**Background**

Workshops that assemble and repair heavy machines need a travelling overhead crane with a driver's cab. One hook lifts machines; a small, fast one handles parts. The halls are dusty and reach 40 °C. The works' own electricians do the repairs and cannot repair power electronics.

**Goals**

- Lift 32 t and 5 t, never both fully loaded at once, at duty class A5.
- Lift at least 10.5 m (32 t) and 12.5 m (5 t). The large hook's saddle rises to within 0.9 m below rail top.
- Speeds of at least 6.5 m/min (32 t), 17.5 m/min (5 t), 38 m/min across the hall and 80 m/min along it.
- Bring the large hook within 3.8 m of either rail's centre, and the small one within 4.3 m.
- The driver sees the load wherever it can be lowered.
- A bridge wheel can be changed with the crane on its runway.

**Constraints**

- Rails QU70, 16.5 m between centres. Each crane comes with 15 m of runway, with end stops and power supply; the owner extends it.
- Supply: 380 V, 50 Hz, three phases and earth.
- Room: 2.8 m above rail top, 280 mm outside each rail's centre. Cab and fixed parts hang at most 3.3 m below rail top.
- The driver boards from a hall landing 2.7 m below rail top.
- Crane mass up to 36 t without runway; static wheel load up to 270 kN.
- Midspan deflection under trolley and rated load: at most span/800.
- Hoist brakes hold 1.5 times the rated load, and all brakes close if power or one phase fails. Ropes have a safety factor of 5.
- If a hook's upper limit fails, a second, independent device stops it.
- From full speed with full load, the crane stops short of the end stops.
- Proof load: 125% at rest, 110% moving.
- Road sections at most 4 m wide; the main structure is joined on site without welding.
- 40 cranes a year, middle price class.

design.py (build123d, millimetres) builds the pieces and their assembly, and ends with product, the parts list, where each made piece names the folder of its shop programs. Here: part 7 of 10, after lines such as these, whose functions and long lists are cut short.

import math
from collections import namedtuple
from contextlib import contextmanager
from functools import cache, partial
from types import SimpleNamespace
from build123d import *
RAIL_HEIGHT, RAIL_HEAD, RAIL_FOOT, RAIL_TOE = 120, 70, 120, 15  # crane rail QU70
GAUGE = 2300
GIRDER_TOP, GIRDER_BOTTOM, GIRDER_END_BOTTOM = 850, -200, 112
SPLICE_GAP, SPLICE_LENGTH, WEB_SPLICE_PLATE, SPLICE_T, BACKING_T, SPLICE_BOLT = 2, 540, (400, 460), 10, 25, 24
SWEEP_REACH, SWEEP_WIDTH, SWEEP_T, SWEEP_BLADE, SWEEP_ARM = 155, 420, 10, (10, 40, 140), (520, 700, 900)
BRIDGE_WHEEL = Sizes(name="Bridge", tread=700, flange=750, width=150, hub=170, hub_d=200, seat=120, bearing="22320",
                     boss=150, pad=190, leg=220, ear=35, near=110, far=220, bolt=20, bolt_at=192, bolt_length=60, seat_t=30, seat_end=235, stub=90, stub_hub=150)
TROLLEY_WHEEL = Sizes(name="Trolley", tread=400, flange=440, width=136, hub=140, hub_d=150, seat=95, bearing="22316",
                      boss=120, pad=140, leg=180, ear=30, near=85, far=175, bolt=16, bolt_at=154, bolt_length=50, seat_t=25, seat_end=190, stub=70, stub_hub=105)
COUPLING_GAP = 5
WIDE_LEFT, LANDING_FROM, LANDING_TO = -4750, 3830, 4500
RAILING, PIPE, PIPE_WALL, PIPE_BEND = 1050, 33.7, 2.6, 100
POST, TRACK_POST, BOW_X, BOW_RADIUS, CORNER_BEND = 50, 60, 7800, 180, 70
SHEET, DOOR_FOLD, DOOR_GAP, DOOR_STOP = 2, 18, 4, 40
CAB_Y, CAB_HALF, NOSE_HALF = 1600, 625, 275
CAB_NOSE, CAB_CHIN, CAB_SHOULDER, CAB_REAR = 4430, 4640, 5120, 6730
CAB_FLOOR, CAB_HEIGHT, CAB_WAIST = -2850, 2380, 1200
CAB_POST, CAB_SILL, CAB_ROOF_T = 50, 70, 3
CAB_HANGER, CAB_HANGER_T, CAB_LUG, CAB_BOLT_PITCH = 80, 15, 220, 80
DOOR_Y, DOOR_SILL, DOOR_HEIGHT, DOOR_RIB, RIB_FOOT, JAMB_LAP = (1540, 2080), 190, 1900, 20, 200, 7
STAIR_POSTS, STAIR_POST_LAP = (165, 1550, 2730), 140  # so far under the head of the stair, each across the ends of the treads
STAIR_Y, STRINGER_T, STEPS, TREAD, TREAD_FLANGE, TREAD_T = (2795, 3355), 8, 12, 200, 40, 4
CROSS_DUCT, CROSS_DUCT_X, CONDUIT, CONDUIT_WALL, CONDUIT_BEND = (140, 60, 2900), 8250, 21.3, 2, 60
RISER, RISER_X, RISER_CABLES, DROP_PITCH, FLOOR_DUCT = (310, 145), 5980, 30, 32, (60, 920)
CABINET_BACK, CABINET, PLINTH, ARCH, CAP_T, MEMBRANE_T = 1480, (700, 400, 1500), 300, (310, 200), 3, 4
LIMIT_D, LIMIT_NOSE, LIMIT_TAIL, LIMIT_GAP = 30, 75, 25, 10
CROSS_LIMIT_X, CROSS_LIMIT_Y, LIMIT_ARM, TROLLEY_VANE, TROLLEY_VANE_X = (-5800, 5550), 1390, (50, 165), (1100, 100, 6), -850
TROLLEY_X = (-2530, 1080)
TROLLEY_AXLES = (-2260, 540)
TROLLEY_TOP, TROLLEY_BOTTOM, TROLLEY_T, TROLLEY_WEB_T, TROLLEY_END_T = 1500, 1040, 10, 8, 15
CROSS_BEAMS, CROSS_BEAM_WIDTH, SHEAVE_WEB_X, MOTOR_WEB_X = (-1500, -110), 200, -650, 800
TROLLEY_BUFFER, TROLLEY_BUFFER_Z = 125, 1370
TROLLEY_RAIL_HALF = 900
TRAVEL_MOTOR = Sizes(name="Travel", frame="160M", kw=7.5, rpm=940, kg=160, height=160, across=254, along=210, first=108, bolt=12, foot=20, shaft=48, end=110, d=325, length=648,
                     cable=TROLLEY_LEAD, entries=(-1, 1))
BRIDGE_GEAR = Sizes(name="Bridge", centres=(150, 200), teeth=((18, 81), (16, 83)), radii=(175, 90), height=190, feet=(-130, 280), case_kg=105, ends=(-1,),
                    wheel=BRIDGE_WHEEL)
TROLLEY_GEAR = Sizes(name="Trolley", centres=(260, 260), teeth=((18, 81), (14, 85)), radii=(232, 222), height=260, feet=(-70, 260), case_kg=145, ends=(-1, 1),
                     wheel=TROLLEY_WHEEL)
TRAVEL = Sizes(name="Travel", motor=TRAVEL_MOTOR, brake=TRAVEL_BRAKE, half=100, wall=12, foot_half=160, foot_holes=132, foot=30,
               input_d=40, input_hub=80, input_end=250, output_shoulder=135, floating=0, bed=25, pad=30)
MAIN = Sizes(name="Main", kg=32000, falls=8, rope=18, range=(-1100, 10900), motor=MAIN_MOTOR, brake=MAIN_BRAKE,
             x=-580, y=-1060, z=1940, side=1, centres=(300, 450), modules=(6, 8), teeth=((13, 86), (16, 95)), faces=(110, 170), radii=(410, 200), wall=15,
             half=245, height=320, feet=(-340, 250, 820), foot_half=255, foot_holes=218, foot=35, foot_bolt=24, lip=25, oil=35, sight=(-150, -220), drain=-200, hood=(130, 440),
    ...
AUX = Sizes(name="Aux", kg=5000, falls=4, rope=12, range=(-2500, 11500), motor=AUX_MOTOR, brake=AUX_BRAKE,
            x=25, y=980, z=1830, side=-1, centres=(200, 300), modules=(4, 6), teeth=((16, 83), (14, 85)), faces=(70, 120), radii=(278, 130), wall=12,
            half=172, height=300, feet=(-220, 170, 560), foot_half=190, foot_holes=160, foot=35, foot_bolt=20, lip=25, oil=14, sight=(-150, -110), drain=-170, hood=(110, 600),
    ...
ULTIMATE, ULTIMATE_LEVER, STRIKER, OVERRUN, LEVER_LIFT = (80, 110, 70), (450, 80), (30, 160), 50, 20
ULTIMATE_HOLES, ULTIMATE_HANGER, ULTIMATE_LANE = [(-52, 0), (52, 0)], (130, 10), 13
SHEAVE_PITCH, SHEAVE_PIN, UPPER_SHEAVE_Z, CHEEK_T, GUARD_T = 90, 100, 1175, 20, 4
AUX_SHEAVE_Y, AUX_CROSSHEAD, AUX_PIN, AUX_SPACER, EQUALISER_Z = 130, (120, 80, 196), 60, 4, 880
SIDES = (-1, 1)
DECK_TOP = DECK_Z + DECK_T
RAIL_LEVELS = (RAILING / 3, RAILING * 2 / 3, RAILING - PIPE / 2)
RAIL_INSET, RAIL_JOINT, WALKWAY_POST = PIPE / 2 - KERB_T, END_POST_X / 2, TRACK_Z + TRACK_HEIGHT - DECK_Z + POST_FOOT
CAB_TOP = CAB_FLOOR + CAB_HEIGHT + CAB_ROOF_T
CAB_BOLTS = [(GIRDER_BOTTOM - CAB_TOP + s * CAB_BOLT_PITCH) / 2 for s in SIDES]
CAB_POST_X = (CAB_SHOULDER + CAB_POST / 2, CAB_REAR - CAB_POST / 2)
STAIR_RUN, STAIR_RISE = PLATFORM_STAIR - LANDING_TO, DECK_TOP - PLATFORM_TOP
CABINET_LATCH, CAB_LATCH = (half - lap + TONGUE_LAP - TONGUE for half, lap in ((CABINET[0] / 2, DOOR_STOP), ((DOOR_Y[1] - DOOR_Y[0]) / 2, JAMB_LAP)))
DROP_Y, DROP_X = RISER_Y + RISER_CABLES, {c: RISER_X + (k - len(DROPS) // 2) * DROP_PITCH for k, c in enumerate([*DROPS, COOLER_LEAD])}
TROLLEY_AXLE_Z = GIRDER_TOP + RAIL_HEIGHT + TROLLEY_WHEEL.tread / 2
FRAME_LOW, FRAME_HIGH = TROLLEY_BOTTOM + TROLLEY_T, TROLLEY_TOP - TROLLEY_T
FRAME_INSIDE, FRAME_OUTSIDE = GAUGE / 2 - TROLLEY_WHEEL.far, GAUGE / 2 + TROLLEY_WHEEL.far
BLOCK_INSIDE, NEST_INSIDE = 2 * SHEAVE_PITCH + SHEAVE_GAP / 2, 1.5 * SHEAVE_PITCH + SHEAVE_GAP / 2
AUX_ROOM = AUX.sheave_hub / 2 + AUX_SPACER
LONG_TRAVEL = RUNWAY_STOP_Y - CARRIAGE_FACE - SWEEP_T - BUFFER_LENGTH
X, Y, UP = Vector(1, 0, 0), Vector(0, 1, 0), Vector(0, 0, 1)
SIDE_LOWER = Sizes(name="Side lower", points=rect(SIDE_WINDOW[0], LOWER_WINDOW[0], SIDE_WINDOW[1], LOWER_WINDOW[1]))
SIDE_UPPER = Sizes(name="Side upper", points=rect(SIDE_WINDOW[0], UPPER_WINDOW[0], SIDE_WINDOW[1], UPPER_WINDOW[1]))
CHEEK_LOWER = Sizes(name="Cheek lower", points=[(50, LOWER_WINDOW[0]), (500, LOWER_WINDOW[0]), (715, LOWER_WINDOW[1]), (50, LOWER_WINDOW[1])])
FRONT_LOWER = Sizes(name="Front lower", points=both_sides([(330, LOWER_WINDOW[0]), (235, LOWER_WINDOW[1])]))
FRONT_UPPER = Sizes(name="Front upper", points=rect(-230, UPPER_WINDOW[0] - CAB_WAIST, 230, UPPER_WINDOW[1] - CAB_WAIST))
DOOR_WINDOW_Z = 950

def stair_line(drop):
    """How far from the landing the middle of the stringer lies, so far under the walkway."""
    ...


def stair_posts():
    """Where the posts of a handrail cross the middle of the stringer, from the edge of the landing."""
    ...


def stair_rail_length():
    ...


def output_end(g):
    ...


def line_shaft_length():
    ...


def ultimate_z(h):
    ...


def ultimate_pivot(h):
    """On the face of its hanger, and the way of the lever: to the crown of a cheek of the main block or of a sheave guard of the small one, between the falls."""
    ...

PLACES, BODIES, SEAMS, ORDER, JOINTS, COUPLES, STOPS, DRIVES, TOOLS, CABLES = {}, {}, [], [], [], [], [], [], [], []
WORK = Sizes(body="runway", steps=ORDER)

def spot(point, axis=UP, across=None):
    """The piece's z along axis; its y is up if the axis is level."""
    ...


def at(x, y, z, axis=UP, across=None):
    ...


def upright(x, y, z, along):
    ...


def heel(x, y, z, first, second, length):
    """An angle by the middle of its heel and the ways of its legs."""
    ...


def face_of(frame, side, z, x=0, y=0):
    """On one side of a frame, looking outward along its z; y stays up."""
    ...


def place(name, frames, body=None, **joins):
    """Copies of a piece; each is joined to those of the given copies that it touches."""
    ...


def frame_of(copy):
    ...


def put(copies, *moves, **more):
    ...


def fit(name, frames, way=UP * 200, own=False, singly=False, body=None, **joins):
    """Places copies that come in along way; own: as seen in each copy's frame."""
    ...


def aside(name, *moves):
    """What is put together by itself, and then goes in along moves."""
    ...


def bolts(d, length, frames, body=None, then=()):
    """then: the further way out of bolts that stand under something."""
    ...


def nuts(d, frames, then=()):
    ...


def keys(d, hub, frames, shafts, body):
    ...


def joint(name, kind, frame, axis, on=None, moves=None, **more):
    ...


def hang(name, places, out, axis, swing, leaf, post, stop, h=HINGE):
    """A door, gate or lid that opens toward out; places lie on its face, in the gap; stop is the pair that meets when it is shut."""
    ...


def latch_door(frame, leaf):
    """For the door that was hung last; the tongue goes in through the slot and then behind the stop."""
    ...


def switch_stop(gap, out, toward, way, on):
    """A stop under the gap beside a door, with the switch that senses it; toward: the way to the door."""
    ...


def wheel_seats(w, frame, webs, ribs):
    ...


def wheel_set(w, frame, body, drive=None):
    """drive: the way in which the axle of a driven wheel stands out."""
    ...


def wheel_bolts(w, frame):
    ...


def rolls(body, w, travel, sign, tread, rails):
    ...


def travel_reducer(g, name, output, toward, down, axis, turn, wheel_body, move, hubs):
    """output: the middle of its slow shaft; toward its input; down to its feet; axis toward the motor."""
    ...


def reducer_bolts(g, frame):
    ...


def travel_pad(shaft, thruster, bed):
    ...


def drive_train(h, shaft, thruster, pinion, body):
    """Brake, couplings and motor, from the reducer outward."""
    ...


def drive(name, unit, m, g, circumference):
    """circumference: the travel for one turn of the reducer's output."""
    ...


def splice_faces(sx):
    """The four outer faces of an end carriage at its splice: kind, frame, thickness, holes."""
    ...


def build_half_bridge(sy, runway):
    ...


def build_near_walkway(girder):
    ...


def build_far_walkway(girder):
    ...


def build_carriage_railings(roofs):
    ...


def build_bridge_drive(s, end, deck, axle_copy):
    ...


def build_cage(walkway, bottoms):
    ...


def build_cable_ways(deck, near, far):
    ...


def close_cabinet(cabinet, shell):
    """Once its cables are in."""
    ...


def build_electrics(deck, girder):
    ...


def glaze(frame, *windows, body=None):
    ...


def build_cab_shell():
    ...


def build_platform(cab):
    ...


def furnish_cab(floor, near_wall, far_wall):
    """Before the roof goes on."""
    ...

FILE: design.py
def build_cab(walkway, girder):
    lines = [CAB_Y + s * (CAB_HALF - CAB_POST / 2) for s in SIDES]
    fit("Cab lug", [at(x, lines[0] + CAB_HANGER_T, GIRDER_BOTTOM, Y, X) for x in CAB_POST_X], -UP * 300, weld=girder.bottom)
    fit("Cab walkway hanger", [upright(x, lines[1] - CAB_HANGER_T, CAB_TOP, X) for x in CAB_POST_X], -UP * 300, weld=walkway.deck + walkway.brackets)
    with aside("cab", -UP * 300):
        cab = build_cab_shell()
        platform = build_platform(cab)
        x, y, z = CAB_REAR + SHEET / 2, sum(DOOR_Y) / 2, CAB_FLOOR + DOOR_SILL
        stop = fit("Door rib", [at(CAB_REAR - DOOR_RIB / 2, DOOR_Y[1] - JAMB_LAP + DOOR_RIB / 2, z + RIB_FOOT)], -X * 50, weld=cab.rear)  # as the jamb
        switch_stop((CAB_REAR, DOOR_Y[1] + DOOR_GAP / 2, z + RIB_FOOT / 2), X, -Y, -X * 50, cab.rear)
        with aside("door leaf", X * 100):
            door = fit("Cab door", [at(x, y, z + DOOR_WINDOW_Z, X)], body="cab door")
            fit("Door rib", [at(CAB_REAR - DOOR_RIB / 2, edge - s * 25, z + RIB_FOOT) for s, edge in zip(SIDES, DOOR_Y)], -X * 50, body="cab door", weld=door)
        hang("cab door", [(CAB_REAR + SHEET, DOOR_Y[0] - DOOR_GAP / 2, z + DOOR_HEIGHT * (0.5 + s / 3)) for s in SIDES], X, -UP, 105, door, cab.rear, door + stop)
        latch_door(at(CAB_REAR + SHEET, y + CAB_LATCH, z + DOOR_WINDOW_Z, X), door)
        furnish_cab(cab.floor, cab.sides[:1], cab.sides[1:])
        roof = fit("Cab roof", [at(CAB_SHOULDER, CAB_Y, CAB_TOP - CAB_ROOF_T / 2)], weld=cab.sides + cab.cheeks + cab.brow + cab.rear + cab.frame)
        lugs = [upright(x, y, CAB_TOP, s * X) for x in CAB_POST_X for s, y in zip(SIDES, lines)]
        fit("Cab lug", lugs, weld=roof)
        fit("Roof grommet", [at(RISER_X, DROP_Y, CAB_TOP + MEMBRANE_T / 2)], glue=roof)
        for walls, windows in ((cab.sides, (SIDE_LOWER, SIDE_UPPER)), (cab.cheeks, (CHEEK_LOWER, SIDE_UPPER)), (cab.chin, (FRONT_LOWER,)), (cab.brow, (FRONT_UPPER,))):
            for copy in walls:
                glaze(frame_of(copy), *windows)
        glaze(frame_of(door[0]), FRONT_UPPER, body="cab door")
    bolts(16, 50, [face_of(lug, 1, 1.5 * CAB_HANGER_T, 0, z) for lug in lugs for z in CAB_BOLTS])
    nuts(16, [face_of(lug, -1, CAB_HANGER_T / 2, 0, z) for lug in lugs for z in CAB_BOLTS])
    with aside("stair", Y * 800):
        first, second = (upright(LANDING_TO, y, DECK_TOP, X) for y in STAIR_Y)
        stringers = fit("Stair stringer", [first], weld=walkway.brackets + platform)
        treads = fit("Stair tread", [at(LANDING_TO + stair_line(drop + TREAD_FLANGE / 2), STAIR_Y[0] + STRINGER_T / 2, DECK_TOP - drop, Y, -UP)
                                     for drop in (k * STAIR_RISE / STEPS for k in range(1, STEPS))], Y * 100, weld=stringers)
        stringers = stringers + fit("Stair stringer", [second], Y * 100, weld=walkway.brackets + platform + treads)
        top, *_, foot = stair_posts()
        for s, y in zip(SIDES, STAIR_Y):
            face = y + s * STRINGER_T / 2
            posts = fit("Walkway post", [heel(LANDING_TO + p.X + TRACK_POST / 2, face, DECK_TOP + p.Y - STAIR_POST_LAP + WALKWAY_POST / 2, -X, s * Y, WALKWAY_POST)
                                         for p in stair_posts()], s * Y * 100, weld=stringers)
            frame = upright(LANDING_TO, face - s * PIPE / 2, DECK_TOP, X)
            fit("Stair handrail", [frame * spot((top + foot) / 2 + Y * z, (foot - top).normalized(), UP) * Pos(0, 0, -stair_rail_length() / 2)
                                   for z in (RAILING / 2, RAILING)], -s * Y * 100, weld=posts)


def build_bridge(runway):
    WORK.body = joint("long travel", "slide", at(0, 0, 0), Y, moves="bridge", range=[-LONG_TRAVEL, LONG_TRAVEL], lifts_off=True)
    with aside("bridge", UP * 1200):
        near = build_half_bridge(-1, runway)
        build_near_walkway(near)
        with aside("far half", Y * 400):
            far = build_half_bridge(1, runway)
            walkway = build_far_walkway(far)
            for s, end in zip(SIDES, ("left", "right")):
                drive("long travel", build_bridge_drive(s, end, walkway.deck, far.axles[s]), TRAVEL_MOTOR, BRIDGE_GEAR, math.pi * BRIDGE_WHEEL.tread)
        for kind, frame, _, holes in splice_faces(-1) + splice_faces(1):
            fit(f"{kind} splice", [frame * Pos(0, 0, SPLICE_T / 2)], UP * 100, own=True)
            bolts(SPLICE_BOLT, 70, [frame * Pos(x, y, SPLICE_T) for x, y in holes])
        build_carriage_railings(near.roofs + far.roofs)
        build_cable_ways(walkway.deck, near, far)
        cabinets = build_electrics(walkway.deck, far)
    build_cage(walkway, near.bottom + far.bottom)
    build_cab(walkway, far)
    for cabinet, shell in cabinets:
        close_cabinet(cabinet, shell)
    return near.rails + far.rails


# ---------------------------------------------------------------- trolley
def trolley_wheel_frames(end):
    return [upright(TROLLEY_AXLES[end], s * GAUGE / 2, TROLLEY_AXLE_Z, SIDES[end] * X) for s in SIDES]


def build_trolley_frame():
    w, middle, below = TROLLEY_WHEEL, (FRAME_LOW + FRAME_HIGH) / 2, -UP * 600
    deck = fit("Trolley deck", [at(0, 0, TROLLEY_TOP - TROLLEY_T / 2)])
    row = (TROLLEY_AXLES[0] + w.flange / 2 + 30, CROSS_BEAMS[0], CROSS_BEAMS[1] - CROSS_BEAM_WIDTH / 2, TROLLEY_AXLES[1] - w.flange / 2 - 30)
    inner = fit("Trolley diaphragm", [upright(x, s * GAUGE / 2, middle, Y) for x in row for s in SIDES], below, weld=deck)
    webs = fit("Trolley side web", [upright(0, s * GAUGE / 2 + t * (w.far - TROLLEY_WEB_T / 2), 0, X) for s in SIDES for t in SIDES], below, weld=deck + inner)
    for frame in trolley_wheel_frames(0) + trolley_wheel_frames(1):
        wheel_seats(w, frame, webs, fit("Trolley seat rib", [frame * spot((0, w.pad + w.seat_t, 0), X, -UP)], below, weld=deck + webs))
    row = [x + s * (CROSS_BEAM_WIDTH - TROLLEY_T) / 2 for x in CROSS_BEAMS for s in SIDES] + [MOTOR_WEB_X]
    cross = fit("Trolley cross web", [upright(x, 0, middle, Y) for x in row], below, weld=deck + webs)
    cross = cross + fit("Sheave cross web", [upright(SHEAVE_WEB_X, 0, middle, Y)], below, weld=deck + webs)
    fit("Trolley reducer web", [upright(TROLLEY_AXLES[0] + TROLLEY_GEAR.height + CHEEK_T / 2, 0, TROLLEY_AXLE_Z, Y)], below, weld=deck + webs)
    fit("Sheave bearer", [upright(MAIN.block[0], s * (NEST_INSIDE + CHEEK_T / 2), UPPER_SHEAVE_Z, X) for s in SIDES], below, weld=deck + cross)
    sides = fit("Trolley side flange", [at(sum(TROLLEY_AXLES) / 2, s * GAUGE / 2, FRAME_LOW - TROLLEY_T / 2) for s in SIDES], below, weld=webs)
    flanges = fit("Trolley cross flange", [at(x, 0, FRAME_LOW - TROLLEY_T / 2) for x in CROSS_BEAMS], below, weld=cross)
    vane_z = GIRDER_TOP + LIMIT_ARM[1] + LIMIT_NOSE + LIMIT_GAP + TROLLEY_VANE[2] / 2
    fit("Trolley vane", [at(TROLLEY_VANE_X, FRAME_OUTSIDE + TROLLEY_VANE[1] / 2, vane_z)], Y * 100, weld=webs)
    fit("Equaliser cheek", [face_of(equaliser_frame(), s, AUX_ROOM + CHEEK_T / 2) for s in SIDES], below, weld=flanges)
    for s, x in zip(SIDES, TROLLEY_X):
        end = fit("Trolley end plate", [upright(x - s * TROLLEY_END_T / 2, 0, TROLLEY_BUFFER_Z, Y)], s * X * 100, weld=deck + webs)
        fit("Trolley sweep", [upright(x + s * SWEEP_T / 2, t * GAUGE / 2, GIRDER_TOP + RAIL_HEIGHT, Y) for t in SIDES], s * X * 100, weld=end)
        foot = TROLLEY_TOP - 60
        posts = fit("Railing post", [heel(x, t * (TROLLEY_RAIL_HALF - POST), foot + RAILING / 2, s * X, t * Y, RAILING) for t in SIDES], s * X * 100, weld=end)
        fit("Trolley handrail", [at(x - s * PIPE / 2, -TROLLEY_RAIL_HALF, foot + z, Y) for z in RAIL_LEVELS], -s * X * 100, weld=posts)
    for h in (MAIN, AUX):
        fit(f"{h.name} limit conduit", [at(0, 0, TROLLEY_TOP + CONDUIT / 2)], weld=deck)
        fit("Limit hanger", [ultimate_frame(h) * Pos(0, TROLLEY_BOTTOM - ultimate_z(h), -ULTIMATE_HANGER[1] / 2)], below, weld=flanges)
        fit(f"{h.name} ultimate conduit", [at(0, 0, TROLLEY_BOTTOM - CONDUIT / 2)], below, weld=flanges + sides)
    return deck


def equaliser_frame():
    return at(AUX.block[0] - AUX.sheave / 2, 0, EQUALISER_Z, X)


def ultimate_frame(h):
    pivot, along = ultimate_pivot(h)
    return upright(*pivot, along)


def build_ultimate_limit(h):
    """Should the rotary limit fail, the block lifts this lever."""
    frame, name = ultimate_frame(h), f"{h.name.lower()} limit lever"
    unit = place("Ultimate limit lever", [frame], name) + place("Ultimate limit", [frame])
    put(unit, -UP * 300)
    joint(name, "hinge", frame, frame.z_axis.direction, range=[0, LEVER_LIFT], holds_by=unit)
    bolts(8, 12, [frame * Pos(x, y, 3) for x, y in ULTIMATE_HOLES])


def build_trolley_axles(deck, rails):
    w, g, treads = TROLLEY_WHEEL, TROLLEY_GEAR, []
    line = at(TROLLEY_AXLES[0], 0, TROLLEY_AXLE_Z, Y)
    body = joint("trolley axle", "hinge", line, Y)
    with aside("trolley axle line", -UP * 1100):
        frame, shaft, pinion = travel_reducer(g, "trolley", line.position, UP, X, Y, Y, body, UP * 100, [])
        for s, wheel_frame in zip(SIDES, trolley_wheel_frames(0)):
            hub = fit("Trolley wheel coupling", [face_of(line, s, output_end(g))], s * Y * 150, body=body, press=["Trolley reducer output-1"])
            start = face_of(line, s, output_end(g) + COUPLING_GAP)
            with aside(f"line shaft {s:+}", s * Y * 150):
                bar = fit("Trolley line shaft", [start], body=body, press=hub)
                keys(w.stub, w.stub_hub, [start * Pos(0, 0, z) for z in (w.stub_hub / 2, line_shaft_length() - w.stub_hub / 2)], bar, body)
                hub = fit("Trolley wheel coupling", [start * Pos(0, 0, line_shaft_length())], s * Y * 150, body=body, press=bar)
            with aside(f"driven trolley wheel {s:+}", s * Y * 150):
                stub, treads = wheel_set(w, wheel_frame, body, -s * Y)
            SEAMS.append((stub, hub, "press"))
    rolls(body, w, "cross travel", 1, treads, rails)
    reducer_bolts(g, frame)
    travel_pad(shaft, X, deck)
    for side, wheel_frame in zip(("near", "far"), trolley_wheel_frames(1)):
        idle = joint(f"{side} trolley wheel", "hinge", wheel_frame, Y)
        with aside(f"{idle} set", -UP * 500):
            rolls(idle, w, "cross travel", 1, wheel_set(w, wheel_frame, idle)[1], rails)
    for wheel_frame in trolley_wheel_frames(0) + trolley_wheel_frames(1):
        wheel_bolts(w, wheel_frame)
    drive("cross travel", drive_train(TRAVEL, shaft, X, pinion, "trolley motor"), TRAVEL_MOTOR, g, math.pi * w.tread)
